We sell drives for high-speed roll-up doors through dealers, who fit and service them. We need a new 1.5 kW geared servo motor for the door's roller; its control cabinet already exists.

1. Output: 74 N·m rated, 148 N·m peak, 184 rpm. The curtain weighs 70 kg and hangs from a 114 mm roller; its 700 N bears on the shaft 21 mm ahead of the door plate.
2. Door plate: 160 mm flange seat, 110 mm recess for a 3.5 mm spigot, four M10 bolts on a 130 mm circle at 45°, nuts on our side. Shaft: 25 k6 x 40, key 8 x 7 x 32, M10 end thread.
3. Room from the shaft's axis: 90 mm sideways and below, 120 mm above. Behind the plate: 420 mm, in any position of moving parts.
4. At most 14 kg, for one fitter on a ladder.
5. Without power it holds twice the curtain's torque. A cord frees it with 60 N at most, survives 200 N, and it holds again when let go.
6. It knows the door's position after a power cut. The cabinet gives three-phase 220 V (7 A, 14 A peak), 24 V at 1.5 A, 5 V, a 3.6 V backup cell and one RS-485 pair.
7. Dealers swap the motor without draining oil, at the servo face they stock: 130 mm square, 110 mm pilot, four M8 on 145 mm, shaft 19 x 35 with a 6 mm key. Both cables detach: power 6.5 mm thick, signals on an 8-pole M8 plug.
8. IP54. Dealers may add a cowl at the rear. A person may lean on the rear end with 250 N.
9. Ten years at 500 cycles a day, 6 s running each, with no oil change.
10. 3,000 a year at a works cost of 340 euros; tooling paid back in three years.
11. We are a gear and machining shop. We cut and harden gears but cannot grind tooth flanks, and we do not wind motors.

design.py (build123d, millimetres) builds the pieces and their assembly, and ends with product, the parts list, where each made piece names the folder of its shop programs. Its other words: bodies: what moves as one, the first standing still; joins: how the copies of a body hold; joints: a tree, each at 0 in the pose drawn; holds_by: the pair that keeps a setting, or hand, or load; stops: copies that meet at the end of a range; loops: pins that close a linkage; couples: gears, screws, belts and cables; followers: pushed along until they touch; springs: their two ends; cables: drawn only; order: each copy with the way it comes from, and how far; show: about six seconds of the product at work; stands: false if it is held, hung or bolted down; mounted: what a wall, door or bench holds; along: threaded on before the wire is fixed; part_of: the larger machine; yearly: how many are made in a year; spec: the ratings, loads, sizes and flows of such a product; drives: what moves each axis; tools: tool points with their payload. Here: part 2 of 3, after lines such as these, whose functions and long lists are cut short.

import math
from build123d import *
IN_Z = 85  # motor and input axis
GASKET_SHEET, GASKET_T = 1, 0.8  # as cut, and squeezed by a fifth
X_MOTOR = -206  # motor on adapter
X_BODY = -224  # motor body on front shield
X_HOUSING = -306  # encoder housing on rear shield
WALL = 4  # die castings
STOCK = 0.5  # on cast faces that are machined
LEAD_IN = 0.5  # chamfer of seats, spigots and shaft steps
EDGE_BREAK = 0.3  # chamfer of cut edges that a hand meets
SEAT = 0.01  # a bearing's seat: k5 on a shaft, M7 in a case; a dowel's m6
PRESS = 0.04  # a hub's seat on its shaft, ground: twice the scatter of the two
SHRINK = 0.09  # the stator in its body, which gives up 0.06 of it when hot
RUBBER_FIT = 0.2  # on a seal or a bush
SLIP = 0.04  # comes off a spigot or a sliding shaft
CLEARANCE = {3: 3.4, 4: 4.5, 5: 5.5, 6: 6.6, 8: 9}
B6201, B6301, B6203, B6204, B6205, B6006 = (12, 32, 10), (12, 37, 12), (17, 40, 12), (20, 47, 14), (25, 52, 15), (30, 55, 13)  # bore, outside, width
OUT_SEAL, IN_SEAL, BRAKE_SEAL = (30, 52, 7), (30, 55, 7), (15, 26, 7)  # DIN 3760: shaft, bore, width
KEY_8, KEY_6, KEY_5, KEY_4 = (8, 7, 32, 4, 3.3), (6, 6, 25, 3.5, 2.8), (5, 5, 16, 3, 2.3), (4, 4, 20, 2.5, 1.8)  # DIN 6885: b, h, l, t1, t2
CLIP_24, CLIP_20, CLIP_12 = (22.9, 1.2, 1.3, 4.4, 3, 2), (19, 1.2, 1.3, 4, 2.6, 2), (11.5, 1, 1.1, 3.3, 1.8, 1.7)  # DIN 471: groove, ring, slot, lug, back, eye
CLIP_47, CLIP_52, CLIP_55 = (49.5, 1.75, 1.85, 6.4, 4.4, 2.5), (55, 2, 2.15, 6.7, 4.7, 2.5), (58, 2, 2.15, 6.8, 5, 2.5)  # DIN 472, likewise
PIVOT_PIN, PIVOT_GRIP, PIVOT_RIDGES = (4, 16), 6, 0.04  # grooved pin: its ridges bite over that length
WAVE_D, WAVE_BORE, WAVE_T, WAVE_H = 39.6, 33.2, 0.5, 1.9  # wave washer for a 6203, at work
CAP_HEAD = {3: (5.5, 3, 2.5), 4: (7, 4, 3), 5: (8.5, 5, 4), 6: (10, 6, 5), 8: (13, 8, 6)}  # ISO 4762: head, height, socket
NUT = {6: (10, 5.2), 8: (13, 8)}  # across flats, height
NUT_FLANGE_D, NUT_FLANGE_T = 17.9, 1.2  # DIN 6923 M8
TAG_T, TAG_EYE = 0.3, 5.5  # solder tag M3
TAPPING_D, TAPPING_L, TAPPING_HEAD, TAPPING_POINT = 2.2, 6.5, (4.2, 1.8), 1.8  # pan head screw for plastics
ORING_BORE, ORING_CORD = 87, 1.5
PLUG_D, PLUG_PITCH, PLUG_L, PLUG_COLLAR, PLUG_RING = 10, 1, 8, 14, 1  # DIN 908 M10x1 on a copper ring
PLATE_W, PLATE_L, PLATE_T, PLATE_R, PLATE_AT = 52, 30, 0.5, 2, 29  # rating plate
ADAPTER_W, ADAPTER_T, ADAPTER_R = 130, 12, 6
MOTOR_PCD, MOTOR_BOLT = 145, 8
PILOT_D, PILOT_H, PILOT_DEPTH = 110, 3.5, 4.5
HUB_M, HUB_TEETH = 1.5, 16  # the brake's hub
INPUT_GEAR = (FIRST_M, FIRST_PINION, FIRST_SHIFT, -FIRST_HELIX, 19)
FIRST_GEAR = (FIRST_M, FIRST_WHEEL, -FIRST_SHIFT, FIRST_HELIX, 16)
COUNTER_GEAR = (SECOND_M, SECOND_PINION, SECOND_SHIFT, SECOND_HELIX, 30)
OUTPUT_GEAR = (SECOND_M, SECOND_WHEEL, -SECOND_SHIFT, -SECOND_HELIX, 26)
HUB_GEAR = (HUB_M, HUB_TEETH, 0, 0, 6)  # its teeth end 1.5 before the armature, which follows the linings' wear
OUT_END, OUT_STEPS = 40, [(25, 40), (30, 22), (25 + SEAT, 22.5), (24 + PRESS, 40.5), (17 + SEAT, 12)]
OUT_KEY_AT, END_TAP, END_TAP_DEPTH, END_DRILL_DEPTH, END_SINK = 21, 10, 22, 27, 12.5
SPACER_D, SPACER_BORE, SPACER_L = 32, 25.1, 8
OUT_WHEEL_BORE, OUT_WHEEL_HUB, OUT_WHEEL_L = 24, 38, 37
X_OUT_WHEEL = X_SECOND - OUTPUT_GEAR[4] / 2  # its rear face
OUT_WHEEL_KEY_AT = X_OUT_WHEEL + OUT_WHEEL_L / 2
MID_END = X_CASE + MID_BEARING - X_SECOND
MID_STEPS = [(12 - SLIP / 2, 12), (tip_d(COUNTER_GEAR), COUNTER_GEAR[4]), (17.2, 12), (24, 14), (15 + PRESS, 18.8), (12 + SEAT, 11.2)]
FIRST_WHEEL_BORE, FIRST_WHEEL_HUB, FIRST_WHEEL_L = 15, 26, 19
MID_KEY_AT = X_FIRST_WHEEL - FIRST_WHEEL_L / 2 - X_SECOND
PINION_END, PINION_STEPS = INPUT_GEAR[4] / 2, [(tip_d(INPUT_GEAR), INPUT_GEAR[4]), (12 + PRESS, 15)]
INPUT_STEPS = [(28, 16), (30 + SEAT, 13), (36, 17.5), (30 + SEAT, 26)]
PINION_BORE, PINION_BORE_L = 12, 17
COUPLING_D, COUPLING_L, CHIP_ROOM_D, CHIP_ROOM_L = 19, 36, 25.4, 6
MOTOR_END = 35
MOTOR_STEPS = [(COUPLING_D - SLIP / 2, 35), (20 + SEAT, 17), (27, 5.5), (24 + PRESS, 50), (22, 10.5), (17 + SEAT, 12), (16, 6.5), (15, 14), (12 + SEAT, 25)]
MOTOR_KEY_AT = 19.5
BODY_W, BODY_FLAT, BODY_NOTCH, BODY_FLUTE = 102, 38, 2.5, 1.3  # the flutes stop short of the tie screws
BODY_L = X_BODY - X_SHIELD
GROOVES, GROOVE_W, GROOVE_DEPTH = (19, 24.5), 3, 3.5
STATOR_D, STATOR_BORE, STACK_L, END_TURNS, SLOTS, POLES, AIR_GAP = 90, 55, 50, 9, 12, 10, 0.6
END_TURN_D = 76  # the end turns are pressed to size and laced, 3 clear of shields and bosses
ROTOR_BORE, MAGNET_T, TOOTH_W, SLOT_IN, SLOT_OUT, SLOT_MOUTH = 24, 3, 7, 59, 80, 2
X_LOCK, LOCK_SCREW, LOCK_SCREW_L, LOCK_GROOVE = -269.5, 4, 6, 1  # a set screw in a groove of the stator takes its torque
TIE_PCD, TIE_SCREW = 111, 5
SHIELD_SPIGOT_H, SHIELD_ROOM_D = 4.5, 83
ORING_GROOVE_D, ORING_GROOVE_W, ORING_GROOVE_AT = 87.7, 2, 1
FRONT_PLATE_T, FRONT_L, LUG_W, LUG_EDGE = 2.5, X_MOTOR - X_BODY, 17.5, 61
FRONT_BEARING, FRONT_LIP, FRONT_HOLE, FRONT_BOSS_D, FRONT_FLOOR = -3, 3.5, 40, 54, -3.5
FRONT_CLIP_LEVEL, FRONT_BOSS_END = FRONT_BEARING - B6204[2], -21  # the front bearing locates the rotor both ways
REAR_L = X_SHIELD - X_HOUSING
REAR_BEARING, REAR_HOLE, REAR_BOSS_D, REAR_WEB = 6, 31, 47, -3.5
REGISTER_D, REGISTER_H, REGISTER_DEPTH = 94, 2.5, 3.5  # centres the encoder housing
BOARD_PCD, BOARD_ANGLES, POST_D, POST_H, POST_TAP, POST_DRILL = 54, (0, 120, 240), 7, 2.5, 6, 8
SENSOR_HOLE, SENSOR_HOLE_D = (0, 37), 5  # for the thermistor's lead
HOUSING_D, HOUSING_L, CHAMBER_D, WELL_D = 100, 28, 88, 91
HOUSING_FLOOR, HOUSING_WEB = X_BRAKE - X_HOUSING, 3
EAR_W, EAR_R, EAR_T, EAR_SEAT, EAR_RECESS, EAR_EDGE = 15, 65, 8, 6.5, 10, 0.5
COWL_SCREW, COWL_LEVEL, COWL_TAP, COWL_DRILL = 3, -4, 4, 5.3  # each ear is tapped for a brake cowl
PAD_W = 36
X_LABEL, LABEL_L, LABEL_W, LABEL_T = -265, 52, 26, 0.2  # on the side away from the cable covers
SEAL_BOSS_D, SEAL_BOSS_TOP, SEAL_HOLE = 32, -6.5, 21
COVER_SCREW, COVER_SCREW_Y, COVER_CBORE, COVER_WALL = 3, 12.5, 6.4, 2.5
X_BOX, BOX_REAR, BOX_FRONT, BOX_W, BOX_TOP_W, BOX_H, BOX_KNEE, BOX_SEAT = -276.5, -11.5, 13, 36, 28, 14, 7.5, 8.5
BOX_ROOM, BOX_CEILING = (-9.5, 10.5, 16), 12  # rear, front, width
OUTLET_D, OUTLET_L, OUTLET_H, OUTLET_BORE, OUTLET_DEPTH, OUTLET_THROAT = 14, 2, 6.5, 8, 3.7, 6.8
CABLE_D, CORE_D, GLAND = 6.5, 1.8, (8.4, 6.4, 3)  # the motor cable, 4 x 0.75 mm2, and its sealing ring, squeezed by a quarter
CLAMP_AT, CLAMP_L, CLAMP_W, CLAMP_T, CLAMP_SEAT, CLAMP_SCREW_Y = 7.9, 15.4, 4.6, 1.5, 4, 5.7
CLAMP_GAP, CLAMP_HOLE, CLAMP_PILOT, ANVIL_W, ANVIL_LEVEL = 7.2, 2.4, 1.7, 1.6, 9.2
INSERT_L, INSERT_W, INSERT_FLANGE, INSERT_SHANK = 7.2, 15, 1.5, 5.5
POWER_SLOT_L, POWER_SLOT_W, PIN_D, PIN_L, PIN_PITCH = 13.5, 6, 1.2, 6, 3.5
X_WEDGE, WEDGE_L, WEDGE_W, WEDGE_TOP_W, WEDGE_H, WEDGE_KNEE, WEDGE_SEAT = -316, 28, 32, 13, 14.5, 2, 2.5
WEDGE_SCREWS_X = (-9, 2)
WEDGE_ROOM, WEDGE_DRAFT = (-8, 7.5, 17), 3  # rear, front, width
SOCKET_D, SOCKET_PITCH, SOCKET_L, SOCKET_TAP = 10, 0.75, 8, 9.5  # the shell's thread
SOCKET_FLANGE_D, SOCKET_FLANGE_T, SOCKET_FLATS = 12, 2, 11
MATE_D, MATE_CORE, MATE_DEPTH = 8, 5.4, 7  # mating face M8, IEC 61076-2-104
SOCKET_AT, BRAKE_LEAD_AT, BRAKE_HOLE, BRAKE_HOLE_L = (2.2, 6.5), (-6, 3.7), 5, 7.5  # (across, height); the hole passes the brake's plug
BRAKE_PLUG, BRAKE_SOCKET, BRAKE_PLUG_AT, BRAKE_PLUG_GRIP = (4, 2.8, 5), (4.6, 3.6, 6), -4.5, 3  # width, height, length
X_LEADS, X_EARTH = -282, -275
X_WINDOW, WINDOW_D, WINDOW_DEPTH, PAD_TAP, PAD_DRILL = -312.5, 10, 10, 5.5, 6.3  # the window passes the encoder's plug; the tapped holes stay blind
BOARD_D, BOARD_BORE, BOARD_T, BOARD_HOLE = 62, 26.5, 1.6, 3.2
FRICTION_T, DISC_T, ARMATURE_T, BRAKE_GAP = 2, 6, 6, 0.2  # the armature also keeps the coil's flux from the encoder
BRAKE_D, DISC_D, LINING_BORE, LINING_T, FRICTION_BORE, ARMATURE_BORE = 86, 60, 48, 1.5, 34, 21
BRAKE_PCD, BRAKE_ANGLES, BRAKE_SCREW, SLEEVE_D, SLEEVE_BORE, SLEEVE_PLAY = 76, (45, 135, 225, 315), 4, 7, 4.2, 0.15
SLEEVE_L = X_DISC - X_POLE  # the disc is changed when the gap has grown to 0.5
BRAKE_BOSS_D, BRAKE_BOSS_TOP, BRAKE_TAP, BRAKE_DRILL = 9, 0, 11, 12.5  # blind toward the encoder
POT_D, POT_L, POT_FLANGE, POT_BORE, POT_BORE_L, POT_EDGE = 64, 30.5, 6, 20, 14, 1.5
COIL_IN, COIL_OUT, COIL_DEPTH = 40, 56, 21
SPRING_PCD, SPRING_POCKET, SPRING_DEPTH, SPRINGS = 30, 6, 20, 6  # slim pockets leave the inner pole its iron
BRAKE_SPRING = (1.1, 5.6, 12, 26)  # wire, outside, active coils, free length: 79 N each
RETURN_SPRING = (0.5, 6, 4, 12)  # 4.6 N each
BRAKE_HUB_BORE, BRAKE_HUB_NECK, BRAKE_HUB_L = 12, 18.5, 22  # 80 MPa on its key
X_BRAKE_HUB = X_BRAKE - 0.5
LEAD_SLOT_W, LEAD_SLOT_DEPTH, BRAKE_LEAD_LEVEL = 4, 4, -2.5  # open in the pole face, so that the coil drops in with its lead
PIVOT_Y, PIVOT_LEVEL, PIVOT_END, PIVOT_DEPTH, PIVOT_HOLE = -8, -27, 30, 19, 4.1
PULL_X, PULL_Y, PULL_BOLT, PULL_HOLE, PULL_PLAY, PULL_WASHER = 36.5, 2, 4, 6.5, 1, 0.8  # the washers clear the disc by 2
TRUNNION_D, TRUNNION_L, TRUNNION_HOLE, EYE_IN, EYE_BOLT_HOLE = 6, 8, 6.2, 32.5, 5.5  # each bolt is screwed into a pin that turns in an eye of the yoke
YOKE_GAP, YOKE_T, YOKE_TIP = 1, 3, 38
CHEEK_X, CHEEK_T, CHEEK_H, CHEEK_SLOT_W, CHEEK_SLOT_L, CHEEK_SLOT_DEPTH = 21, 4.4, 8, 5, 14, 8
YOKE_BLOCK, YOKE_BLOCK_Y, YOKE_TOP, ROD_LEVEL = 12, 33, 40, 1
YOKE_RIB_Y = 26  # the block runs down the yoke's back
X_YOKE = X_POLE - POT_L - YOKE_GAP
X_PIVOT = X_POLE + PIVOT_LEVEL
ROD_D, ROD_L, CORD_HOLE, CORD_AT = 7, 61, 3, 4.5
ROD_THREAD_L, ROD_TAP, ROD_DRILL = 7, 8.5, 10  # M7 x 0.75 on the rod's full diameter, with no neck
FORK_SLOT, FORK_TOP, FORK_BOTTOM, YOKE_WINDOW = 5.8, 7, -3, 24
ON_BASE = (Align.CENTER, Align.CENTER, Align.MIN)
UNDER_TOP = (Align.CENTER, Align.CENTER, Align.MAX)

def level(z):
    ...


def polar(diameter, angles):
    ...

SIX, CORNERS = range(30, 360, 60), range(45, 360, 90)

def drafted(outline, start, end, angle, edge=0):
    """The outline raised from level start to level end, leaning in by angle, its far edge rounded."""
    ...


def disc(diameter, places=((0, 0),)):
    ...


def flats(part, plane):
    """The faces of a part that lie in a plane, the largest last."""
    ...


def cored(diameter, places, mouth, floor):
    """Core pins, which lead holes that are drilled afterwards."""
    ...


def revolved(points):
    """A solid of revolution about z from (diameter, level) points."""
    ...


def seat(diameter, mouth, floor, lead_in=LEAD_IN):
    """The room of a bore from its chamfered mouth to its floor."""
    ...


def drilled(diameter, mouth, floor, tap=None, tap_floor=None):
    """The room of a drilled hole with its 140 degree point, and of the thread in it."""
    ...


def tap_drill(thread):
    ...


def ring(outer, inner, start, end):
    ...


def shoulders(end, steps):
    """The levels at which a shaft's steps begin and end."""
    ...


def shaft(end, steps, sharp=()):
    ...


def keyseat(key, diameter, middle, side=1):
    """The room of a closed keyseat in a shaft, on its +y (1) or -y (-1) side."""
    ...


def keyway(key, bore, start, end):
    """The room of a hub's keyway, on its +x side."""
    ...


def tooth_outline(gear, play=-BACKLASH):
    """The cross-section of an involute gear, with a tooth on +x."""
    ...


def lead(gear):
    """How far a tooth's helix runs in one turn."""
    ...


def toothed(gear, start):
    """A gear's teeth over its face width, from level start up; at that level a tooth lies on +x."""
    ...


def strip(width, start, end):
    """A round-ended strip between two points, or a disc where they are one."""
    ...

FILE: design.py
# ---- Shafts and gears

def make_output_shaft():
    z = shoulders(OUT_END, OUT_STEPS)
    with BuildPart() as part:
        add(shaft(OUT_END, OUT_STEPS))
        add(ring(40, CLIP_24[0], X_OUT_WHEEL, X_OUT_WHEEL - CLIP_24[2]), mode=Mode.SUBTRACT)
        add(keyseat(KEY_8, OUT_STEPS[0][0], OUT_KEY_AT, -1), mode=Mode.SUBTRACT)
        add(keyseat(KEY_8, OUT_WHEEL_BORE, OUT_WHEEL_KEY_AT), mode=Mode.SUBTRACT)
        add(drilled(tap_drill(END_TAP), z[0], z[0] - END_DRILL_DEPTH, END_TAP, z[0] - END_TAP_DEPTH), mode=Mode.SUBTRACT)
        add(revolved([(0, z[0]), (END_SINK, z[0]), (0, z[0] - END_SINK / 2)]), mode=Mode.SUBTRACT)
    return part.part


def make_output_spacer():
    with BuildPart() as spacer:
        Cylinder(SPACER_D / 2, SPACER_L, align=ON_BASE)
        Hole(SPACER_BORE / 2)
    return spacer.part


def wheel(gear, start, hub_d, hub_end, bore, key):
    """Teeth from level start up, a hub from level 0 to hub_end, and a keyed bore."""
    with BuildPart() as part:
        add(toothed(gear, start))
        add(ring(hub_d, bore - 1, 0, hub_end))
        low, high = min(0, hub_end), max(0, hub_end)
        add(revolved([(0, low), (bore + 2 * LEAD_IN, low), (bore, low + LEAD_IN), (bore, high - LEAD_IN), (bore + 2 * LEAD_IN, high), (0, high)]), mode=Mode.SUBTRACT)
        add(keyway(key, bore, low, high), mode=Mode.SUBTRACT)
    return part.part


def make_output_wheel():
    return wheel(OUTPUT_GEAR, 0, OUT_WHEEL_HUB, OUT_WHEEL_L, OUT_WHEEL_BORE, KEY_8)


def make_first_wheel():
    return wheel(FIRST_GEAR, -FIRST_GEAR[4], FIRST_WHEEL_HUB, -FIRST_WHEEL_L, FIRST_WHEEL_BORE, KEY_5)


def pinion_shaft(end, steps, k, gear, collar=None):
    """A shaft whose step k is cut into teeth."""
    z = shoulders(end, steps)
    with BuildPart() as part:
        add(shaft(end, steps, sharp=(k, collar)))
        with Locations((0, 0, z[k + 1])):
            Cylinder(steps[k][0], gear[4], align=ON_BASE, mode=Mode.SUBTRACT)
        add(toothed(gear, z[k + 1]))
    return part.part


def make_countershaft():
    with BuildPart() as part:
        add(pinion_shaft(MID_END, MID_STEPS, 1, COUNTER_GEAR, collar=3))
        add(keyseat(KEY_5, FIRST_WHEEL_BORE, MID_KEY_AT), mode=Mode.SUBTRACT)
    return part.part


def make_input_pinion():
    return pinion_shaft(PINION_END, PINION_STEPS, 0, INPUT_GEAR)


def make_input_shaft():
    rear = shoulders(0, INPUT_STEPS)[-1]
    with BuildPart() as part:
        add(shaft(0, INPUT_STEPS))
        add(seat(PINION_BORE, 0, -PINION_BORE_L), mode=Mode.SUBTRACT)
        add(seat(COUPLING_D, rear, rear + COUPLING_L - CHIP_ROOM_L), mode=Mode.SUBTRACT)
        add(drilled(COUPLING_D - 1, rear, rear + COUPLING_L + 1), mode=Mode.SUBTRACT)
        with Locations((0, 0, rear + COUPLING_L)):
            Cylinder(CHIP_ROOM_D / 2, CHIP_ROOM_L, align=UNDER_TOP, mode=Mode.SUBTRACT)  # where the broach runs out
        add(keyway(KEY_6, COUPLING_D, rear, rear + COUPLING_L - CHIP_ROOM_L), mode=Mode.SUBTRACT)
    return part.part


# ---- Motor

def motor_outline(grow=0):
    """The square of the motor, with its notched and fluted corners."""
    half, flat, notch = BODY_W / 2 + grow, BODY_FLAT + grow, BODY_W / 2 + grow - BODY_NOTCH
    side = [Vector(notch, -flat), Vector(half, -flat), Vector(half, flat), Vector(notch, flat), Vector(flat, notch)]
    with BuildSketch() as outline:
        with BuildLine():
            for angle in range(0, 360, 90):
                points = [p.rotate(Axis.Z, angle) for p in side]
                Polyline(*points[:-1])
                SagittaArc(*points[-2:], BODY_FLUTE)
        make_face()
        fillet(outline.vertices(), 1)
    return outline.sketch


def body_section(bore):
    with BuildSketch() as section:
        add(motor_outline())
        with PolarLocations(BODY_W / 2, 4):
            with Locations(*[(0, s * y) for y in GROOVES for s in (-1, 1)]):
                RectangleRounded(2 * GROOVE_DEPTH, GROOVE_W, 1, mode=Mode.SUBTRACT)
        Circle(bore / 2, mode=Mode.SUBTRACT)
        add(disc(CLEARANCE[TIE_SCREW], polar(TIE_PCD, CORNERS)), mode=Mode.SUBTRACT)
    return section.sketch


# Tapped holes in the body's cable side: (level, y, thread)
BODY_HOLES = [(X_EARTH - X_BODY, 0, COVER_SCREW), (X_LOCK - X_BODY, 0, LOCK_SCREW), *[(X_BOX - X_BODY, s * COVER_SCREW_Y, COVER_SCREW) for s in (-1, 1)]]


def side_hole(z, y, diameter, depth):
    """The room of a hole that enters the motor's cable side."""
    with BuildPart() as room:
        with BuildSketch(Plane.YZ.offset(-BODY_W / 2)):
            with Locations((y, z)):
                Circle(diameter / 2)
        extrude(amount=depth)
    return room.part


def make_motor_body():
    with BuildPart() as body:
        extrude(body_section(STATOR_D), amount=-BODY_L)
        add(seat(STATOR_D, 0, -2), mode=Mode.SUBTRACT)
        add(seat(STATOR_D, -BODY_L, 2 - BODY_L), mode=Mode.SUBTRACT)
        for z, y, diameter in BODY_HOLES:
            add(side_hole(z, y, diameter, 10), mode=Mode.SUBTRACT)
        with BuildSketch(Plane.YZ.offset(-BODY_W / 2)):  # for the power socket
            with Locations((0, X_LEADS - X_BODY)):
                SlotOverall(POWER_SLOT_L, POWER_SLOT_W)
        extrude(amount=10, mode=Mode.SUBTRACT)
    return body.part


def make_motor_label():
    with BuildPart() as label:
        with BuildSketch():
            RectangleRounded(LABEL_L, LABEL_W, PLATE_R)
        extrude(amount=LABEL_T)
    return label.part


def spigot_outline(face, way):
    """(diameter, level) points of a shield's spigot with its O-ring groove, from the end to the face."""
    d, end = STATOR_D - SLIP, face + way * SHIELD_SPIGOT_H
    near, far = face + way * ORING_GROOVE_AT, face + way * (ORING_GROOVE_AT + ORING_GROOVE_W)
    return [(d - 2 * LEAD_IN, end), (d, end - way * LEAD_IN), (d, far), (ORING_GROOVE_D, far), (ORING_GROOVE_D, near), (d, near), (d, face)]


def spigot_stock(face, way):
    """What the lathe takes off a shield's spigot and joint face."""
    end, beyond = face + way * SHIELD_SPIGOT_H, face + way * (SHIELD_SPIGOT_H + 1)
    return revolved([(SHIELD_ROOM_D - 4, end), *spigot_outline(face, way), (200, face), (200, beyond), (SHIELD_ROOM_D - 4, beyond)])


def front_shield_casting():
    face = -FRONT_L - STOCK
    with BuildPart() as shield:
        with BuildSketch(mode=Mode.PRIVATE) as plate:
            RectangleRounded(ADAPTER_W, ADAPTER_W, 3)
        add(drafted(plate.sketch, STOCK, -FRONT_PLATE_T, 3, 0.5))
        add(drafted(motor_outline(0.3), -FRONT_PLATE_T, face, 1.5))
        with BuildSketch(mode=Mode.PRIVATE) as lugs:
            with GridLocations(2 * LUG_EDGE - LUG_W, 2 * LUG_EDGE - LUG_W, 2, 2):
                RectangleRounded(LUG_W, LUG_W, 2.5)
        add(drafted(lugs.sketch, -FRONT_PLATE_T, face, 1.5))
        with BuildSketch(mode=Mode.PRIVATE) as webs:
            with PolarLocations(TIE_PCD / 2 + 7.5, 4, 45):
                Rectangle(8, 6)
        add(drafted(webs.sketch, -FRONT_PLATE_T, face + 2, 2))
        # spigot, pilot and bearing boss
        add(drafted(disc(STATOR_D + 3 * STOCK), face, face - SHIELD_SPIGOT_H, 3))
        add(drafted(disc(SHIELD_ROOM_D), face - SHIELD_SPIGOT_H, FRONT_FLOOR, 2.5, 1.5), mode=Mode.SUBTRACT)
        add(drafted(disc(FRONT_BOSS_D + 1), FRONT_FLOOR, FRONT_BOSS_END, 2.5))
        add(revolved([(PILOT_D - 7.5, STOCK), (PILOT_D + 3 * STOCK, STOCK), (PILOT_D + 2 * STOCK, PILOT_H + STOCK), (PILOT_D - 6.5, PILOT_H + STOCK)]))
        add(drafted(disc(B6204[1] - STOCK), FRONT_BOSS_END, FRONT_BEARING - STOCK, 2.3), mode=Mode.SUBTRACT)
        add(drafted(disc(FRONT_HOLE), FRONT_BEARING - STOCK, FRONT_BEARING + FRONT_LIP, 6), mode=Mode.SUBTRACT)
        # pockets and pins that keep the walls even
        with BuildSketch(mode=Mode.PRIVATE) as pockets:
            Circle(PILOT_D / 2 - 4.5)
            Rectangle(BODY_W - 5, BODY_W - 5, mode=Mode.INTERSECT)
            Circle(STATOR_D / 2 - 0.5, mode=Mode.SUBTRACT)
            with PolarLocations(0, 2, 0, 180):
                Rectangle(BODY_W, 6, mode=Mode.SUBTRACT)
            fillet(pockets.vertices(), 1.2)
        add(drafted(pockets.sketch, STOCK, face + WALL, 3), mode=Mode.SUBTRACT)
        add(drafted(disc(6, polar(TIE_PCD - 1, [a + s * 9.5 for a in CORNERS for s in (-1, 1)])), face, -WALL, 3), mode=Mode.SUBTRACT)
        add(cored(CLEARANCE[MOTOR_BOLT] - 0.6, polar(MOTOR_PCD, CORNERS), face, -1), mode=Mode.SUBTRACT)
        add(cored(tap_drill(TIE_SCREW) - 0.3, polar(TIE_PCD, CORNERS), face, -2), mode=Mode.SUBTRACT)
    return shield.part


def lug_faces(shield):
    return [face for face in flats(shield, level(-FRONT_L)) if math.hypot(face.center().X, face.center().Y) > TIE_PCD / 2]


def make_front_shield():
    pilot = PILOT_D - SLIP
    with BuildPart() as shield:
        add(front_shield_casting())
        add(spigot_stock(-FRONT_L, -1), mode=Mode.SUBTRACT)
        add(seat(B6204[1], FRONT_BOSS_END, FRONT_BEARING), mode=Mode.SUBTRACT)
        with Locations((0, 0, FRONT_CLIP_LEVEL)):
            Cylinder(CLIP_47[0] / 2, CLIP_47[2], align=UNDER_TOP, mode=Mode.SUBTRACT)
        add(revolved([(pilot - 10, PILOT_H), (pilot - 2 * LEAD_IN, PILOT_H), (pilot, PILOT_H - LEAD_IN), (pilot, 0), (200, 0), (200, PILOT_H + 1),
                      (pilot - 10, PILOT_H + 1)]), mode=Mode.SUBTRACT)
        with Locations(*polar(MOTOR_PCD, CORNERS)):
            Hole(CLEARANCE[MOTOR_BOLT] / 2)
        with Locations(*polar(TIE_PCD, CORNERS)):
            Hole(TIE_SCREW / 2)
        chamfer([edge for lug in lug_faces(shield.part) for edge in lug.outer_wire().edges()], EDGE_BREAK)
    return shield.part


REAR_SHOULDER = REAR_BEARING - B6203[2] - WAVE_H


def rear_shield_casting():
    back = -REAR_L - STOCK
    with BuildPart() as shield:
        add(drafted(motor_outline(), STOCK, back, 1.5))
        add(drafted(disc(STATOR_D + 3 * STOCK), STOCK, SHIELD_SPIGOT_H + STOCK, 3))
        add(drafted(disc(SHIELD_ROOM_D), SHIELD_SPIGOT_H + STOCK, 0, 4.5, 1), mode=Mode.SUBTRACT)
        add(drafted(disc(REGISTER_D - STOCK), back, REAR_WEB, 3.5, 1), mode=Mode.SUBTRACT)
        add(drafted(disc(REAR_BOSS_D + 1), 0, REAR_BEARING, 4))
        add(drafted(disc(REAR_BOSS_D + 1), REAR_WEB, -REAR_L, 3.5, 1))
        for ends in zip(polar(BOARD_PCD, BOARD_ANGLES), polar(BOARD_PCD - 6, BOARD_ANGLES)):
            add(drafted(strip(POST_D + 0.5, *ends), REAR_WEB, -REAR_L - POST_H, 3))
        add(drafted(disc(B6203[1] - STOCK), REAR_BEARING, REAR_SHOULDER + STOCK, 2.5), mode=Mode.SUBTRACT)
        add(drafted(disc(REAR_HOLE), REAR_SHOULDER + STOCK, -REAR_L, 5), mode=Mode.SUBTRACT)
        add(drafted(disc(7.5, polar(TIE_PCD - 4, [a + s * 10.5 for a in CORNERS for s in (-1, 1)])), STOCK, back + 3.5, 3.5), mode=Mode.SUBTRACT)
        add(cored(CLEARANCE[TIE_SCREW] - 0.5, polar(TIE_PCD, CORNERS), STOCK, back + 1.5), mode=Mode.SUBTRACT)
    return shield.part


def make_rear_shield():
    post = -REAR_L - POST_H
    with BuildPart() as shield:
        add(rear_shield_casting())
        add(spigot_stock(0, 1), mode=Mode.SUBTRACT)
        add(seat(B6203[1], REAR_BEARING, REAR_SHOULDER), mode=Mode.SUBTRACT)
        add(revolved([(REGISTER_D - 8, -REAR_L + REGISTER_DEPTH), (REGISTER_D, -REAR_L + REGISTER_DEPTH), (REGISTER_D, -REAR_L + LEAD_IN),
                      (REGISTER_D + 2 * LEAD_IN, -REAR_L), (200, -REAR_L), (200, -REAR_L - 1), (REGISTER_D - 8, -REAR_L - 1)]), mode=Mode.SUBTRACT)
        with Locations(*polar(TIE_PCD, CORNERS)):
            Hole(CLEARANCE[TIE_SCREW] / 2)
        with Locations(SENSOR_HOLE):
            Hole(SENSOR_HOLE_D / 2)
        with Locations(*polar(BOARD_PCD, BOARD_ANGLES)):
            add(drilled(tap_drill(COVER_SCREW), post, post + POST_DRILL, COVER_SCREW, post + POST_TAP), mode=Mode.SUBTRACT)
    return shield.part


def housing_casting():
    ceiling = HOUSING_FLOOR + HOUSING_WEB
    with BuildPart() as housing:
        with BuildSketch(mode=Mode.PRIVATE) as ears:
            with PolarLocations(EAR_R - 12, 4, 45):
                RectangleRounded(24, EAR_W, 1.5)
        add(drafted(ears.sketch, STOCK, -EAR_T, 2, EAR_EDGE))
        with BuildSketch(mode=Mode.PRIVATE) as recesses:  # for the heads of the tie screws
            for ends in zip(polar(TIE_PCD, CORNERS), polar(CHAMBER_D, CORNERS)):
                add(strip(EAR_RECESS, *ends))
        add(drafted(recesses.sketch, -EAR_T, -EAR_SEAT, 6), mode=Mode.SUBTRACT)
        add(drafted(disc(HOUSING_D), STOCK, -HOUSING_L, 1, 1))
        with BuildSketch(mode=Mode.PRIVATE) as pad:  # under the wedge cover
            with Locations((-BODY_W / 2 - 2 * STOCK + 5, 0)):
                RectangleRounded(10, PAD_W, 1.5)
        add(drafted(pad.sketch, STOCK, X_WEDGE - WEDGE_L / 2 - 1 - X_HOUSING, 1))
        # the encoder's chamber in front of the web and the brake's well behind it
        add(drafted(disc(REGISTER_D + 2 * STOCK), STOCK, REGISTER_H, 4))
        add(drafted(disc(CHAMBER_D + 1), REGISTER_H, ceiling, 2.5, 1), mode=Mode.SUBTRACT)
        add(drafted(disc(WELL_D), -HOUSING_L, HOUSING_FLOOR - STOCK, 3), mode=Mode.SUBTRACT)
        add(drafted(disc(SEAL_BOSS_D + 1), ceiling, SEAL_BOSS_TOP, 4, 1))
        with BuildSketch(mode=Mode.PRIVATE) as bosses:
            for ends in zip(polar(BRAKE_PCD, BRAKE_ANGLES), polar(BRAKE_PCD + 11, BRAKE_ANGLES)):
                add(strip(BRAKE_BOSS_D, *ends))
        add(drafted(bosses.sketch, ceiling, BRAKE_BOSS_TOP, 3.5))
        add(drafted(disc(BRAKE_SEAL[1] - STOCK), HOUSING_FLOOR - STOCK, HOUSING_FLOOR + BRAKE_SEAL[2] - STOCK, 3.5), mode=Mode.SUBTRACT)
        add(drafted(disc(SEAL_HOLE), HOUSING_FLOOR + BRAKE_SEAL[2] - STOCK, SEAL_BOSS_TOP, 7), mode=Mode.SUBTRACT)
        add(cored(tap_drill(BRAKE_SCREW) - 0.3, polar(BRAKE_PCD, BRAKE_ANGLES), HOUSING_FLOOR - STOCK, HOUSING_FLOOR + BRAKE_TAP), mode=Mode.SUBTRACT)
    return housing.part


PAD_SCREWS = [(-BODY_W / 2, s * COVER_SCREW_Y, X_WEDGE + x - X_HOUSING) for x in WEDGE_SCREWS_X for s in (-1, 1)]
COWL_HOLES = [((x, y, COWL_LEVEL), (-x / EAR_R, -y / EAR_R, 0)) for x, y in polar(2 * EAR_R, CORNERS)]
WELL_FLOOR_D = 88
PAD_PLANE = Plane.YZ.offset(-BODY_W / 2)


def on_ear(point):
    return math.hypot(point.X, point.Y) > TIE_PCD / 2


def make_encoder_housing():
    register = REGISTER_D - SLIP
    with BuildPart() as housing:
        add(housing_casting())
        add(revolved([(register - 2 * LEAD_IN, REGISTER_H), (register, REGISTER_H - LEAD_IN), (register, 0), (200, 0), (200, REGISTER_H)]), mode=Mode.SUBTRACT)
        with Locations((0, 0, HOUSING_FLOOR)):
            Cylinder(WELL_FLOOR_D / 2, 1, align=UNDER_TOP, mode=Mode.SUBTRACT)
        add(seat(BRAKE_SEAL[1], HOUSING_FLOOR, HOUSING_FLOOR + BRAKE_SEAL[2]), mode=Mode.SUBTRACT)
        with Locations((-BODY_W / 2, 0, 0)):
            Box(4, PAD_W + 2, 4 * HOUSING_L, align=(Align.MAX, Align.CENTER, Align.CENTER), mode=Mode.SUBTRACT)
        chamfer([edge for edge in flats(housing.part, level(0))[-1].outer_wire().edges() if on_ear(edge @ 0.5)], EDGE_BREAK)
        chamfer(flats(housing.part, PAD_PLANE)[-1].outer_wire().edges(), EDGE_BREAK)
        with Locations(*polar(TIE_PCD, CORNERS)):
            Hole(CLEARANCE[TIE_SCREW] / 2)
        with Locations(*[(x, y, HOUSING_FLOOR) for x, y in polar(BRAKE_PCD, BRAKE_ANGLES)]):
            add(drilled(tap_drill(BRAKE_SCREW), 0, BRAKE_DRILL, BRAKE_SCREW, BRAKE_TAP), mode=Mode.SUBTRACT)
        add(side_hole(X_WINDOW - X_HOUSING, 0, WINDOW_D, WINDOW_DEPTH), mode=Mode.SUBTRACT)
        with Locations(*[Plane(place, z_dir=(1, 0, 0)) for place in PAD_SCREWS]):
            add(drilled(tap_drill(COVER_SCREW), 0, PAD_DRILL, COVER_SCREW, PAD_TAP), mode=Mode.SUBTRACT)
        with Locations(*[Plane(place, z_dir=way) for place, way in COWL_HOLES]):
            add(drilled(tap_drill(COWL_SCREW), 0, COWL_DRILL, COWL_SCREW, COWL_TAP), mode=Mode.SUBTRACT)
    return housing.part


HUB_KEY_AT = X_BRAKE_HUB - BRAKE_HUB_L / 2 - X_MOTOR
HUB_CLIP_LEVEL = X_BRAKE_HUB - BRAKE_HUB_L - X_MOTOR


def make_motor_shaft():
    with BuildPart() as part:
        add(shaft(MOTOR_END, MOTOR_STEPS))
        add(ring(20, CLIP_12[0], HUB_CLIP_LEVEL, HUB_CLIP_LEVEL - CLIP_12[2]), mode=Mode.SUBTRACT)
        add(ring(30, CLIP_20[0], FRONT_BEARING, FRONT_BEARING + CLIP_20[2]), mode=Mode.SUBTRACT)
        add(keyseat(KEY_6, COUPLING_D, MOTOR_KEY_AT), mode=Mode.SUBTRACT)
        add(keyseat(KEY_4, BRAKE_HUB_BORE, HUB_KEY_AT), mode=Mode.SUBTRACT)
    return part.part


def roofed(rear, front, width, top_width, knee, height):
    """A cable cover's outside: drafted walls up to the knee, then two slopes."""
    with BuildPart() as block:
        with BuildSketch(mode=Mode.PRIVATE) as base:
            with Locations(((rear + front) / 2, 0)):
                RectangleRounded(front - rear, width, 1.2)
        add(drafted(base.sketch, 0, height, 1.5))
        for s in (-1, 1):
            split(bisect_by=Plane((0, s * top_width / 2, height), z_dir=(0, s * (height - knee), (width - top_width) / 2)), keep=Keep.BOTTOM)
        fillet(block.faces().sort_by(Axis.Z)[-1].edges().filter_by(Axis.X), 1.5)
    return block.part


BOX_SCREWS = [(0, s * COVER_SCREW_Y) for s in (-1, 1)]
WEDGE_SCREWS = [(x, s * COVER_SCREW_Y) for x in WEDGE_SCREWS_X for s in (-1, 1)]


CLAMP_SCREWS = [(CLAMP_AT, s * CLAMP_SCREW_Y) for s in (-1, 1)]


def box_room():
    rear, front, width = BOX_ROOM
    with BuildSketch() as room:
        with Locations(((rear + front) / 2, 0)):
            RectangleRounded(front - rear, width, 1.5)
    return room.sketch


def wedge_room():
    rear, front, width = WEDGE_ROOM
    with BuildSketch() as room:
        with Locations(((rear + front) / 2, 0)):
            RectangleRounded(front - rear, width, 2)
    return room.sketch


def outlet_core(beyond=0):
    """The room of the sealing ring and of the cable's way, as far as the hood's inner wall."""
    mouth = BOX_FRONT + OUTLET_L
    with BuildPart() as core:
        with Locations(Plane((0, 0, OUTLET_H), z_dir=(1, 0, 0))):
            add(revolved([(0, mouth + beyond), (OUTLET_BORE, mouth + beyond), (OUTLET_BORE, mouth - OUTLET_DEPTH), (OUTLET_THROAT, mouth - OUTLET_DEPTH),
                          (OUTLET_THROAT, BOX_ROOM[1] - 1), (0, BOX_ROOM[1] - 1)]))
        add(drafted(box_room(), 0, BOX_CEILING, 1), mode=Mode.SUBTRACT)
    return core.part

def make_power_cover():
    with BuildPart() as room:
        add(drafted(box_room(), 0, BOX_CEILING, 1, 0.5))
        with BuildSketch(mode=Mode.PRIVATE) as bosses:  # of the cable's clamp, in the front corners
            with Locations(*[(CLAMP_AT + 2.8, s * (CLAMP_GAP / 2 + 5)) for s in (-1, 1)]):
                RectangleRounded(10, 10, 1.5)
        add(drafted(bosses.sketch, BOX_CEILING, CLAMP_SEAT, 0.7), mode=Mode.SUBTRACT)
        with BuildSketch(mode=Mode.PRIVATE) as anvil:
            with Locations((CLAMP_AT, 0)):
                Rectangle(ANVIL_W, CLAMP_GAP + 2)
        add(drafted(anvil.sketch, BOX_CEILING, ANVIL_LEVEL, 5), mode=Mode.SUBTRACT)
        with Locations(*[(x, y, CLAMP_SEAT) for x, y in CLAMP_SCREWS]):
            Cylinder(CLAMP_PILOT / 2, TAPPING_L, align=ON_BASE)
    with BuildPart() as cover:
        add(roofed(BOX_REAR, BOX_FRONT, BOX_W, BOX_TOP_W, BOX_KNEE, BOX_H))
        with BuildPart(mode=Mode.PRIVATE) as outlet:  # its boss runs down to the base, for the draw
            with BuildSketch(Plane.YZ.offset(BOX_FRONT - 1)):
                with Locations((0, OUTLET_H)):
                    Circle(OUTLET_D / 2)
                Polygon((-OUTLET_D / 2 - 0.2, 0), (OUTLET_D / 2 + 0.2, 0), (OUTLET_D / 2, OUTLET_H), (-OUTLET_D / 2, OUTLET_H), align=None)
            extrude(amount=OUTLET_L + 1)
            split(bisect_by=level(0), keep=Keep.TOP)
            split(bisect_by=Plane((BOX_FRONT + OUTLET_L, 0, 0), z_dir=(40, 0, 1)), keep=Keep.BOTTOM)
        add(outlet.part)
        add(room.part, mode=Mode.SUBTRACT)
        add(outlet_core(), mode=Mode.SUBTRACT)
        with BuildSketch(mode=Mode.PRIVATE) as hollows:  # beside the screws
            for start, end in ((BOX_ROOM[0], -4.5), (4.5, BOX_ROOM[1])):
                with Locations(*[((start + end) / 2, y) for _, y in BOX_SCREWS]):
                    RectangleRounded(end - start, 5.5, 1.2)
        add(drafted(hollows.sketch, 0, BOX_CEILING - 1, 2), mode=Mode.SUBTRACT)
        add(drafted(disc(COVER_CBORE + 0.4, BOX_SCREWS), BOX_H, BOX_SEAT, 2), mode=Mode.SUBTRACT)
        with Locations(*BOX_SCREWS):
            Hole(CLEARANCE[COVER_SCREW] / 2)
    return cover.part


def make_cable_clamp():
    with BuildPart() as bar:
        with BuildSketch():
            RectangleRounded(CLAMP_W, CLAMP_L, 1.5)
            add(disc(CLAMP_HOLE, [(0, y) for _, y in CLAMP_SCREWS]), mode=Mode.SUBTRACT)
        extrude(amount=CLAMP_T)
    return bar.part


def signal_cover_casting():
    with BuildPart() as cover:
        add(roofed(-WEDGE_L / 2, WEDGE_L / 2, WEDGE_W, WEDGE_TOP_W, WEDGE_KNEE, WEDGE_H))
        with BuildPart(mode=Mode.PRIVATE) as room:
            add(drafted(wedge_room(), 0, WEDGE_H - COVER_WALL, WEDGE_DRAFT))
            for s in (-1, 1):
                split(bisect_by=Plane((0, s * (WEDGE_TOP_W / 2 - 2), WEDGE_H - COVER_WALL), z_dir=(0, s * 4, 3)), keep=Keep.BOTTOM)
        add(room.part, mode=Mode.SUBTRACT)
        add(drafted(disc(COVER_CBORE + 0.6, WEDGE_SCREWS), WEDGE_H, WEDGE_SEAT, 2.5), mode=Mode.SUBTRACT)
    return cover.part


def make_signal_cover():
    with BuildPart() as cover:
        add(signal_cover_casting())
        with Locations(*WEDGE_SCREWS):
            Hole(CLEARANCE[COVER_SCREW] / 2)
        with Locations(Plane((-WEDGE_L / 2, *SOCKET_AT), z_dir=(-1, 0, 0))):  # for the socket
            Hole(SOCKET_D / 2, SOCKET_TAP)
        with BuildSketch(Plane.YZ.offset(-WEDGE_L / 2)):  # for the brake's lead
            with Locations(BRAKE_LEAD_AT):
                Circle(BRAKE_HOLE / 2)
        extrude(amount=BRAKE_HOLE_L, mode=Mode.SUBTRACT)
    return cover.part


def cover_gasket_outline(rear, front, width, room, screws):
    with BuildSketch() as gasket:
        with Locations(((rear + front) / 2, 0)):
            RectangleRounded(front - rear, width, 1.2)
        add(room, mode=Mode.SUBTRACT)
        add(disc(CLEARANCE[COVER_SCREW], screws), mode=Mode.SUBTRACT)
    return gasket.sketch


def make_power_gasket():
    with BuildPart() as gasket:
        extrude(cover_gasket_outline(BOX_REAR, BOX_FRONT, BOX_W, box_room(), BOX_SCREWS), amount=GASKET_SHEET)
    return gasket.part


def make_signal_gasket():
    with BuildPart() as gasket:
        extrude(cover_gasket_outline(-WEDGE_L / 2, X_HOUSING - X_WEDGE, PAD_W - 1, wedge_room(), WEDGE_SCREWS), amount=GASKET_SHEET)
    return gasket.part


def make_encoder_board():
    with BuildPart() as board:
        with BuildSketch():
            Circle(BOARD_D / 2)
            Circle(BOARD_BORE / 2, mode=Mode.SUBTRACT)
            add(disc(BOARD_HOLE, polar(BOARD_PCD, BOARD_ANGLES)), mode=Mode.SUBTRACT)
        extrude(amount=BOARD_T)
    return board.part


# ---- Brake

BRAKE_SCREWS = polar(BRAKE_PCD, BRAKE_ANGLES)
PULL_BOLTS = [(s * PULL_X, PULL_Y) for s in (-1, 1)]
LEAD_SLOT = [(x, BRAKE_LEAD_AT[0]) for x in (-(COIL_IN + COIL_OUT) / 4, -BRAKE_D / 2 - LEAD_SLOT_W)]
SPRING_PLACES = polar(SPRING_PCD, range(0, 360, 360 // SPRINGS))


def make_brake_body():
    with BuildPart() as body:
        add(revolved([(0, 0), (BRAKE_D, 0), (BRAKE_D, LEAD_IN - POT_FLANGE), (BRAKE_D - 2 * LEAD_IN, -POT_FLANGE), (POT_D, -POT_FLANGE),
                      (POT_D, POT_EDGE - POT_L), (POT_D - 2 * POT_EDGE, -POT_L), (0, -POT_L)]))
        Cylinder(POT_BORE / 2, POT_BORE_L, align=UNDER_TOP, mode=Mode.SUBTRACT)
        add(ring(COIL_OUT, COIL_IN, 0, -COIL_DEPTH), mode=Mode.SUBTRACT)
        with Locations(*SPRING_PLACES):
            Hole(SPRING_POCKET / 2, SPRING_DEPTH)
        with Locations(*BRAKE_SCREWS):
            Hole(CLEARANCE[BRAKE_SCREW] / 2)
        with Locations(*PULL_BOLTS):
            Hole(CLEARANCE[PULL_BOLT] / 2)
        with BuildSketch(level(-POT_L)):  # for the yoke's cheeks
            with Locations((-CHEEK_X, PIVOT_Y), (CHEEK_X, PIVOT_Y)):
                SlotOverall(CHEEK_SLOT_L, CHEEK_SLOT_W, rotation=90)
        extrude(amount=CHEEK_SLOT_DEPTH, mode=Mode.SUBTRACT)
        for s in (-1, 1):
            with Locations(Plane((s * POT_D / 2, PIVOT_Y, PIVOT_LEVEL), z_dir=(s, 0, 0))):
                add(drilled(PIVOT_PIN[0], 0, -PIVOT_DEPTH), mode=Mode.SUBTRACT)
        extrude(strip(LEAD_SLOT_W, *LEAD_SLOT), amount=-LEAD_SLOT_DEPTH, mode=Mode.SUBTRACT)
    return body.part


def make_friction_plate():
    with BuildPart() as plate:
        with BuildSketch():
            Circle(BRAKE_D / 2)
            Circle(FRICTION_BORE / 2, mode=Mode.SUBTRACT)
            add(disc(CLEARANCE[BRAKE_SCREW], BRAKE_SCREWS), mode=Mode.SUBTRACT)
        extrude(amount=FRICTION_T)
    return plate.part


def armature_outline():
    with BuildSketch() as outline:
        Circle(BRAKE_D / 2)
        for ends in zip(BRAKE_SCREWS, polar(2 * BRAKE_D, BRAKE_ANGLES)):
            add(strip(SLEEVE_D + 2 * SLEEVE_PLAY, *ends), mode=Mode.SUBTRACT)  # it slides on the sleeves
        Circle(ARMATURE_BORE / 2, mode=Mode.SUBTRACT)
        add(disc(PULL_HOLE, PULL_BOLTS), mode=Mode.SUBTRACT)
    return outline.sketch


def make_armature():
    with BuildPart() as armature:
        extrude(armature_outline(), amount=ARMATURE_T)
    return armature.part


def make_brake_sleeve():  # sets the air gap
    with BuildPart() as sleeve:
        Cylinder(SLEEVE_D / 2, SLEEVE_L, align=ON_BASE)
        Hole(SLEEVE_BORE / 2)
    return sleeve.part


def make_brake_hub():
    return wheel(HUB_GEAR, -HUB_GEAR[4], BRAKE_HUB_NECK, -BRAKE_HUB_L, BRAKE_HUB_BORE, KEY_4)


def coil_spring(spring, fitted):
    with BuildPart() as coil:
        Cylinder(spring[1] / 2, fitted, align=ON_BASE)
        Hole(spring[1] / 2 - spring[0])
    return coil.part


BRAKE_SPRING_L = SPRING_DEPTH + BRAKE_GAP
RETURN_SPRING_L = BRAKE_GAP + ARMATURE_T + PULL_PLAY


def make_brake_spring():
    return coil_spring(BRAKE_SPRING, BRAKE_SPRING_L)


def make_return_spring():
    return coil_spring(RETURN_SPRING, RETURN_SPRING_L)


YOKE_PIVOT = X_PIVOT - X_YOKE


def yoke_casting():
    cheek_in, cheek_low = CHEEK_X - CHEEK_T / 2, PIVOT_Y - CHEEK_H / 2
    with BuildPart() as yoke:
        with BuildSketch() as arms:
            side = [(4, YOKE_WINDOW), (cheek_in - 1, 9), (cheek_in - 1, cheek_low - 1), (cheek_in + CHEEK_T + 2, cheek_low - 1), (POT_D / 2 - 1, FORK_BOTTOM),
                    (YOKE_TIP, FORK_BOTTOM), (YOKE_TIP, FORK_TOP), (YOKE_BLOCK / 2 - 1, YOKE_TOP - 1)]
            Polygon(*side, *[(-x, y) for x, y in side[::-1]], align=None)
            fillet(arms.vertices(), 1)
            for x, y in PULL_BOLTS:  # the forks
                add(strip(FORK_SLOT, (x, y), (2 * x, y)), mode=Mode.SUBTRACT)
        extrude(amount=-YOKE_T)
        with BuildSketch(Plane.XZ.offset(-YOKE_TOP)):  # the rod's block
            with Locations((0, ROD_LEVEL)):
                RectangleRounded(YOKE_BLOCK, YOKE_BLOCK, 2)
        extrude(amount=YOKE_TOP - YOKE_BLOCK_Y)
        with BuildSketch(Plane.XZ.offset(-YOKE_BLOCK_Y)):
            with Locations((0, ROD_LEVEL)):
                RectangleRounded(YOKE_BLOCK, YOKE_BLOCK, 2)
            Rectangle(YOKE_BLOCK, YOKE_BLOCK, align=(Align.CENTER, Align.MIN), mode=Mode.SUBTRACT)
        extrude(amount=YOKE_BLOCK_Y - YOKE_RIB_Y)
        with BuildSketch(Plane.YZ.offset(CHEEK_X), Plane.YZ.offset(-CHEEK_X)):  # the cheeks of the pivot
            with Locations((PIVOT_Y, YOKE_PIVOT)):
                Circle(CHEEK_H / 2)
                Rectangle(CHEEK_H, YOKE_PIVOT + 1, align=(Align.CENTER, Align.MAX))
        extrude(amount=CHEEK_T / 2, both=True)
        for s in (-1, 1):  # the eyes of the pull pins
            with BuildSketch(Plane.YZ.offset(s * EYE_IN)):
                with Locations((PULL_Y, YOKE_PIVOT)):
                    Circle((FORK_TOP - FORK_BOTTOM) / 2)
                    Rectangle(FORK_TOP - FORK_BOTTOM, YOKE_PIVOT, align=(Align.CENTER, Align.MAX))
                split(bisect_by=Plane.XZ, keep=Keep.BOTTOM)
            extrude(amount=s * TRUNNION_L)
        with BuildSketch():  # the pad on which it rests
            with Locations((0, YOKE_WINDOW + 3)):
                RectangleRounded(8, 3, 1)
        extrude(amount=YOKE_GAP)
    return yoke.part


def make_release_yoke():
    with BuildPart() as yoke:
        add(yoke_casting())
        with Locations(Plane((0, PIVOT_Y, YOKE_PIVOT), z_dir=(1, 0, 0))):
            Hole(PIVOT_HOLE / 2)
        for s in (-1, 1):
            with Locations(Plane((s * (EYE_IN + TRUNNION_L), PULL_Y, YOKE_PIVOT), z_dir=(s, 0, 0))):
                Hole(TRUNNION_HOLE / 2, TRUNNION_L + 1)
        with BuildSketch():
            add(disc(EYE_BOLT_HOLE, PULL_BOLTS))
        extrude(amount=3 * YOKE_PIVOT, mode=Mode.SUBTRACT)
        with Locations(Plane((0, YOKE_TOP, ROD_LEVEL), z_dir=(0, 1, 0))):
            add(drilled(tap_drill(ROD_D), 0, -ROD_DRILL, ROD_D, -ROD_TAP), mode=Mode.SUBTRACT)
    return yoke.part


def make_pull_pin():
    with BuildPart() as pin:
        add(shaft(TRUNNION_L / 2, [(TRUNNION_D, TRUNNION_L)]))
        with Locations(Plane.YZ):
            Hole(PULL_BOLT / 2)
    return pin.part


def make_release_rod():
    with BuildPart() as rod:
        add(shaft(ROD_L, [(ROD_D, ROD_L + ROD_THREAD_L)]))
        with Locations(Plane((0, 0, ROD_L - CORD_AT), z_dir=(1, 0, 0))):
            Hole(CORD_HOLE / 2)  # for a pull cord
    return rod.part


# ---- Bought parts

def make_inner_ring(bearing):
    bore, outside, width = bearing
    return ring(bore + 0.32 * (outside - bore), bore, 0, width)


def make_outer_ring(bearing):
    bore, outside, width = bearing
    with BuildPart() as race:
        add(ring(outside, bore + 0.34 * (outside - bore), 0, width))
        chamfer(race.edges().filter_by(GeomType.CIRCLE).group_by(SortBy.RADIUS)[-1], 0.3)
    return race.part


def make_shaft_seal(seal):
    """DIN 3760 with a dust lip; its air side lies on level 0."""
    bore, outside, width = seal
    room = outside + RUBBER_FIT - bore
    shell = [(0.93, 0), (1, 0.1), (1, 0.9), (0.93, 1), (0.76, 1), (0.72, 0.95), (0.72, 0.28)]
    lips = [(0.6, 0.28), (0.5, 0.42), (0.8, 0.6), (0.8, 0.8), (0.6, 0.95), (0.46, 0.95), (0, 0.72), (0.41, 0.28), (0.42, 0.18), (0, 0.1), (0, 0.04), (0.44, 0)]
    with BuildPart() as part:
        add(revolved([(bore + a * room, b * width) for a, b in shell] + [(bore + a * width, b * width) for a, b in lips]))
        with BuildSketch():  # the ribbed face
            Circle((bore + 0.8 * room) / 2)
            Circle((bore + 0.4 * room) / 2, mode=Mode.SUBTRACT)
            with PolarLocations(0, 4, 22.5, 180):
                Rectangle(outside, 0.8, mode=Mode.SUBTRACT)
        extrude(amount=0.4, mode=Mode.SUBTRACT)
    return part.part


def make_key(key):
    with BuildPart() as part:
        with BuildSketch():
            SlotOverall(key[2], key[0])
        extrude(amount=key[1])
        chamfer(part.edges().group_by(Axis.Z)[0] + part.edges().group_by(Axis.Z)[-1], 0.3)
    return part.part


def make_shaft_circlip(clip):
    groove, thickness, _, lug, back, eye = clip
    with BuildPart() as part:
        with BuildSketch():
            with Locations((0, 0.2 * back)):
                Circle(groove / 2 + 0.8 * back)
            Rectangle(lug + 4 * eye, groove, align=(Align.CENTER, Align.MAX))
            Circle(groove / 2 + lug, mode=Mode.INTERSECT)
            Circle(groove / 2, mode=Mode.SUBTRACT)
            Rectangle(lug, 2 * groove, align=(Align.CENTER, Align.MAX), mode=Mode.SUBTRACT)
            across = lug / 2 + eye
            add(disc(eye, [(s * across, -math.sqrt((groove / 2 + lug - eye) ** 2 - across ** 2)) for s in (-1, 1)]), mode=Mode.SUBTRACT)
        extrude(amount=thickness)
    return part.part


def make_bore_circlip(clip):
    groove, thickness, _, lug, back, eye = clip
    across = lug / 2 + eye
    eyes = [(s * across, -math.sqrt((groove / 2 - lug + eye) ** 2 - across ** 2)) for s in (-1, 1)]
    with BuildPart() as part:
        with BuildSketch():
            Circle(groove / 2)
            with Locations((0, -0.2 * back)):
                Circle(groove / 2 - 0.8 * back, mode=Mode.SUBTRACT)
            add(disc(2.2 * eye, eyes))
            Rectangle(lug, groove, align=(Align.CENTER, Align.MAX), mode=Mode.SUBTRACT)
            add(disc(eye, eyes), mode=Mode.SUBTRACT)
        extrude(amount=thickness)
    return part.part


def make_wave_washer():
    def wave(diameter):
        half = (WAVE_H - WAVE_T) / 2
        return Edge.make_spline([(x, y, half + half * math.cos(3 * math.atan2(y, x))) for x, y in polar(diameter, range(0, 360, 10))], periodic=True)
    with BuildPart() as washer:
        extrude(Face.make_surface_from_curves(wave(WAVE_BORE), wave(WAVE_D)), amount=WAVE_T, dir=(0, 0, 1))
    return washer.part


def make_o_ring():
    with BuildPart() as part:
        Torus((ORING_BORE + ORING_CORD) / 2, ORING_CORD / 2)
    return part.part


def make_dowel(dowel):
    return shaft(dowel[1], [(dowel[0] + SEAT, dowel[1])])


def make_pivot_pin():
    diameter, length = PIVOT_PIN
    return shaft(length, [(diameter, length - PIVOT_GRIP), (diameter + PIVOT_RIDGES, PIVOT_GRIP)], sharp=(1,))


def make_bush(bush):
    return ring(bush[0] + RUBBER_FIT, bush[1], 0, -bush[2])


def hexagon(across_flats):
    with BuildSketch() as sketch:
        RegularPolygon(across_flats / 2, 6, major_radius=False)
    return sketch.sketch


def hexalobe(across_points):
    with BuildSketch() as sketch:
        Circle(across_points / 2)
        add(disc(0.36 * across_points, polar(1.08 * across_points, SIX)), mode=Mode.SUBTRACT)
        fillet(sketch.vertices(), 0.05 * across_points)
    return sketch.sketch


def make_screw(thread, length, head=None, edge=None, socket=hexagon):
    """A socket screw that bears on level 0, its shank toward -z."""
    diameter, height, key = head or CAP_HEAD[thread]
    with BuildPart() as screw:
        Cylinder(diameter / 2, height, align=ON_BASE)
        fillet(screw.edges().sort_by(Axis.Z)[-1], edge or thread / 10)
        Cylinder(thread / 2, length, align=UNDER_TOP)
        chamfer(screw.edges().sort_by(Axis.Z)[0], thread / 10)
        extrude(level(height) * socket(key), amount=-0.55 * height, mode=Mode.SUBTRACT)
    return screw.part


def make_nut(thread, flanged=False):
    flats, height = NUT[thread]
    with BuildPart() as nut:
        extrude(hexagon(flats), amount=height)
        corner = 0.06 * flats
        add(revolved([(0, 0), (0.97 * flats, 0), (1.2 * flats, corner), (1.2 * flats, height - corner), (0.97 * flats, height), (0, height)]), mode=Mode.INTERSECT)
        if flanged:
            add(revolved([(0, 0), (NUT_FLANGE_D, 0), (NUT_FLANGE_D, NUT_FLANGE_T), (flats, 2 * NUT_FLANGE_T), (0, 2 * NUT_FLANGE_T)]))
        Hole(thread / 2)
    return nut.part


def make_oil_plug():
    with BuildPart() as plug:
        add(revolved([(0, 3), (PLUG_COLLAR - 1, 3), (PLUG_COLLAR, 2.5), (PLUG_COLLAR, 0), (PLUG_D - 1.6, 0), (PLUG_D - 1.6, -1.5), (PLUG_D, -1.5),
                      (PLUG_D, 0.7 - PLUG_L), (PLUG_D - 1.4, -PLUG_L), (0, -PLUG_L)]))
        extrude(level(3) * hexagon(5), amount=-5, mode=Mode.SUBTRACT)
    return plug.part


def stator_slots(liner=0):
    with BuildSketch() as slots:
        Circle(SLOT_OUT / 2 - liner)
        Circle(SLOT_IN / 2 + liner, mode=Mode.SUBTRACT)
        with PolarLocations(0, SLOTS // 2, 0, 180):
            Rectangle(STATOR_D, TOOTH_W + 2 * liner, mode=Mode.SUBTRACT)
    return slots.sketch


def make_stator_stack():
    with BuildPart() as stack:
        add(ring(STATOR_D + SHRINK, STATOR_BORE, 0, -STACK_L))
        with Locations((-STATOR_D / 2, 0)):
            Box(2 * LOCK_GROOVE, LOCK_SCREW + 0.1, STACK_L, align=UNDER_TOP, mode=Mode.SUBTRACT)
        extrude(stator_slots(), amount=-STACK_L, mode=Mode.SUBTRACT)
        with PolarLocations(SLOT_IN / 2, SLOTS, 180 / SLOTS):
            Box(6, SLOT_MOUTH, STACK_L, align=UNDER_TOP, mode=Mode.SUBTRACT)
    return stack.part


def make_stator_winding():  # one coil a tooth
    with BuildPart() as coil:
        with BuildSketch(Plane.YZ.offset(SLOT_IN / 2)):
            with Locations((0, -STACK_L / 2)):
                RectangleRounded(2 * END_TURNS + 3, STACK_L + 2 * END_TURNS, END_TURNS)
                Rectangle(TOOTH_W, STACK_L, mode=Mode.SUBTRACT)
        extrude(amount=(SLOT_OUT - SLOT_IN) / 2)
    with BuildPart() as winding:
        with PolarLocations(0, SLOTS):
            add(coil.part)
        half = [(SLOT_IN + 1.5, END_TURNS), (END_TURN_D, END_TURNS), (END_TURN_D, 2), (SLOT_OUT - 0.4, 0)]
        add(revolved(half + [(d, -STACK_L - z) for d, z in half[::-1]]), mode=Mode.INTERSECT)
    return winding.part


def make_rotor_core():
    outside = STATOR_BORE - 2 * AIR_GAP
    with BuildPart() as core:
        add(ring(outside, ROTOR_BORE, 0, -STACK_L))
        with PolarLocations(outside / 2, POLES):
            Box(2 * MAGNET_T, 2, STACK_L, align=UNDER_TOP, mode=Mode.SUBTRACT)  # between the magnets
    return core.part


def make_friction_disc():
    with BuildPart() as part:
        add(ring(DISC_D, HUB_TEETH, -LINING_T, LINING_T - DISC_T))
        add(ring(DISC_D, LINING_BORE, 0, -DISC_T))
        add(ring(FRICTION_BORE - 2, HUB_TEETH, 0, 0.5 - DISC_T))
        extrude(tooth_outline(HUB_GEAR, play=0.15), amount=-DISC_T, mode=Mode.SUBTRACT)
    return part.part


def make_socket():
    """An M8 socket with potted leads, whose flange seals on level 0."""
    with BuildPart() as socket:
        with BuildSketch():
            Circle(SOCKET_FLANGE_D / 2)
            Rectangle(SOCKET_FLATS, SOCKET_FLANGE_D, mode=Mode.INTERSECT)
        extrude(amount=SOCKET_FLANGE_T)
        Cylinder(SOCKET_D / 2, SOCKET_L, align=UNDER_TOP)
        add(ring(MATE_D, MATE_CORE, SOCKET_FLANGE_T, SOCKET_FLANGE_T - MATE_DEPTH), mode=Mode.SUBTRACT)
        with BuildSketch(level(SOCKET_FLANGE_T)):
            add(disc(0.7, [(0, 0), *polar(3.4, range(-45, 270, 45))]))
            with Locations((0, -MATE_CORE / 2)):
                Rectangle(0.9, 0.8)  # the keyway
        extrude(amount=-MATE_DEPTH, mode=Mode.SUBTRACT)
    return socket.part


def make_brake_plug():
    with BuildPart() as plug:
        Box(*BRAKE_PLUG, align=ON_BASE)
    return plug.part


def make_brake_socket():
    with BuildPart() as socket:
        Box(*BRAKE_SOCKET, align=ON_BASE)
        Box(BRAKE_PLUG[0] - PRESS, BRAKE_PLUG[1] - PRESS, BRAKE_PLUG_GRIP, align=ON_BASE, mode=Mode.SUBTRACT)
    return socket.part


POWER_PINS = [(0, (k - 1.5) * PIN_PITCH) for k in range(4)]


def make_power_socket():
    """The motor's half, whose flange lies on level 0."""
    with BuildPart() as socket:
        with BuildSketch():
            RectangleRounded(INSERT_L, INSERT_W, 1.5)
        extrude(amount=INSERT_FLANGE)
        with BuildSketch():
            SlotOverall(POWER_SLOT_L - 0.1, POWER_SLOT_W - 0.1, rotation=90)
        extrude(amount=-INSERT_SHANK)
        extrude(level(INSERT_FLANGE) * disc(PIN_D, POWER_PINS), amount=PIN_L)
    return socket.part


def make_power_plug():
    """The cable's half; its crimp contacts go in from the front, two above two."""
    height = GASKET_T + BOX_CEILING - INSERT_FLANGE
    with BuildPart() as plug:
        with BuildSketch():
            RectangleRounded(INSERT_L, INSERT_W, 1.5)
        extrude(amount=height)
        chamfer(plug.edges().group_by(Axis.Z)[-1], 0.5)
        extrude(disc(PIN_D, POWER_PINS), amount=PIN_L + 0.5, mode=Mode.SUBTRACT)
        with BuildSketch(Plane.YZ.offset(INSERT_L / 2)):
            with Locations((0, GASKET_T + OUTLET_H - INSERT_FLANGE)):
                with GridLocations(PIN_PITCH, PIN_PITCH, 2, 2):
                    Circle(CORE_D / 2 + 0.1)
        extrude(amount=-2, mode=Mode.SUBTRACT)
    return plug.part


def make_tapping_screw():
    with BuildPart() as screw:
        add(revolved([(0, TAPPING_HEAD[1]), (TAPPING_HEAD[0], TAPPING_HEAD[1]), (TAPPING_HEAD[0], 0), (TAPPING_D, 0),
                      (TAPPING_D, TAPPING_POINT - TAPPING_L), (0.4, -TAPPING_L), (0, -TAPPING_L)]))
        chamfer(screw.edges().filter_by(GeomType.CIRCLE).sort_by(Axis.Z)[-1], 0.7)
        with Locations((0, 0, TAPPING_HEAD[1])):
            with PolarLocations(0, 2, 0, 180):
                Box(2, 0.5, 0.9, align=UNDER_TOP, mode=Mode.SUBTRACT)
    return screw.part


def make_set_screw():
    with BuildPart() as screw:
        add(shaft(0, [(LOCK_SCREW, LOCK_SCREW_L)], sharp=(0,)))
        chamfer(screw.edges().sort_by(Axis.Z)[0], 0.45)
        extrude(hexagon(2), amount=-2.3, mode=Mode.SUBTRACT)
    return screw.part


def make_earth_tag():
    with BuildPart() as tag:
        with BuildSketch():
            Circle(2.75)
            add(strip(3, (0, 0), (TAG_EYE, 0)))
            Circle(1.6, mode=Mode.SUBTRACT)
            add(disc(1.4, [(TAG_EYE, 0)]), mode=Mode.SUBTRACT)
        extrude(amount=TAG_T)
    return tag.part


# ---- Placing

def ahead(x, z, y=0, turn=0):
    """A piece's z points toward the output."""
    return Location(Plane((x, y, z), (0, 1, 0), (1, 0, 0))) * Rot(0, 0, turn)


def astern(x, z, y=0, turn=0):
    """A piece's z points toward the brake."""
    return Location(Plane((x, y, z), (0, 1, 0), (-1, 0, 0))) * Rot(0, 0, turn)


def beside(x, height, z=0, turn=0):
    """A piece's z points away from the motor's cable side, at a height over that side."""
    return Location(Plane((x, -BODY_W / 2 - height, IN_Z + z), (1, 0, 0), (0, -1, 0))) * Rot(0, 0, turn)


def keyed(key, diameter, middle, side=1):
    """A key's place in the keyseat of a shaft."""
    return Location(Plane((0, side * (diameter / 2 - key[3]), middle), (0, 0, 1), (0, side, 0)))


def meshed(wheel_gear, wheel_turn, pinion_gear, toward):
    """The turn at which a pinion, lying in the direction toward, meshes with a wheel."""
    tooth = wheel_turn + 180 * wheel_gear[4] / lead(wheel_gear) - toward
    return toward + 180 + (180 - tooth * wheel_gear[1]) / pinion_gear[1] - 180 * pinion_gear[4] / lead(pinion_gear)
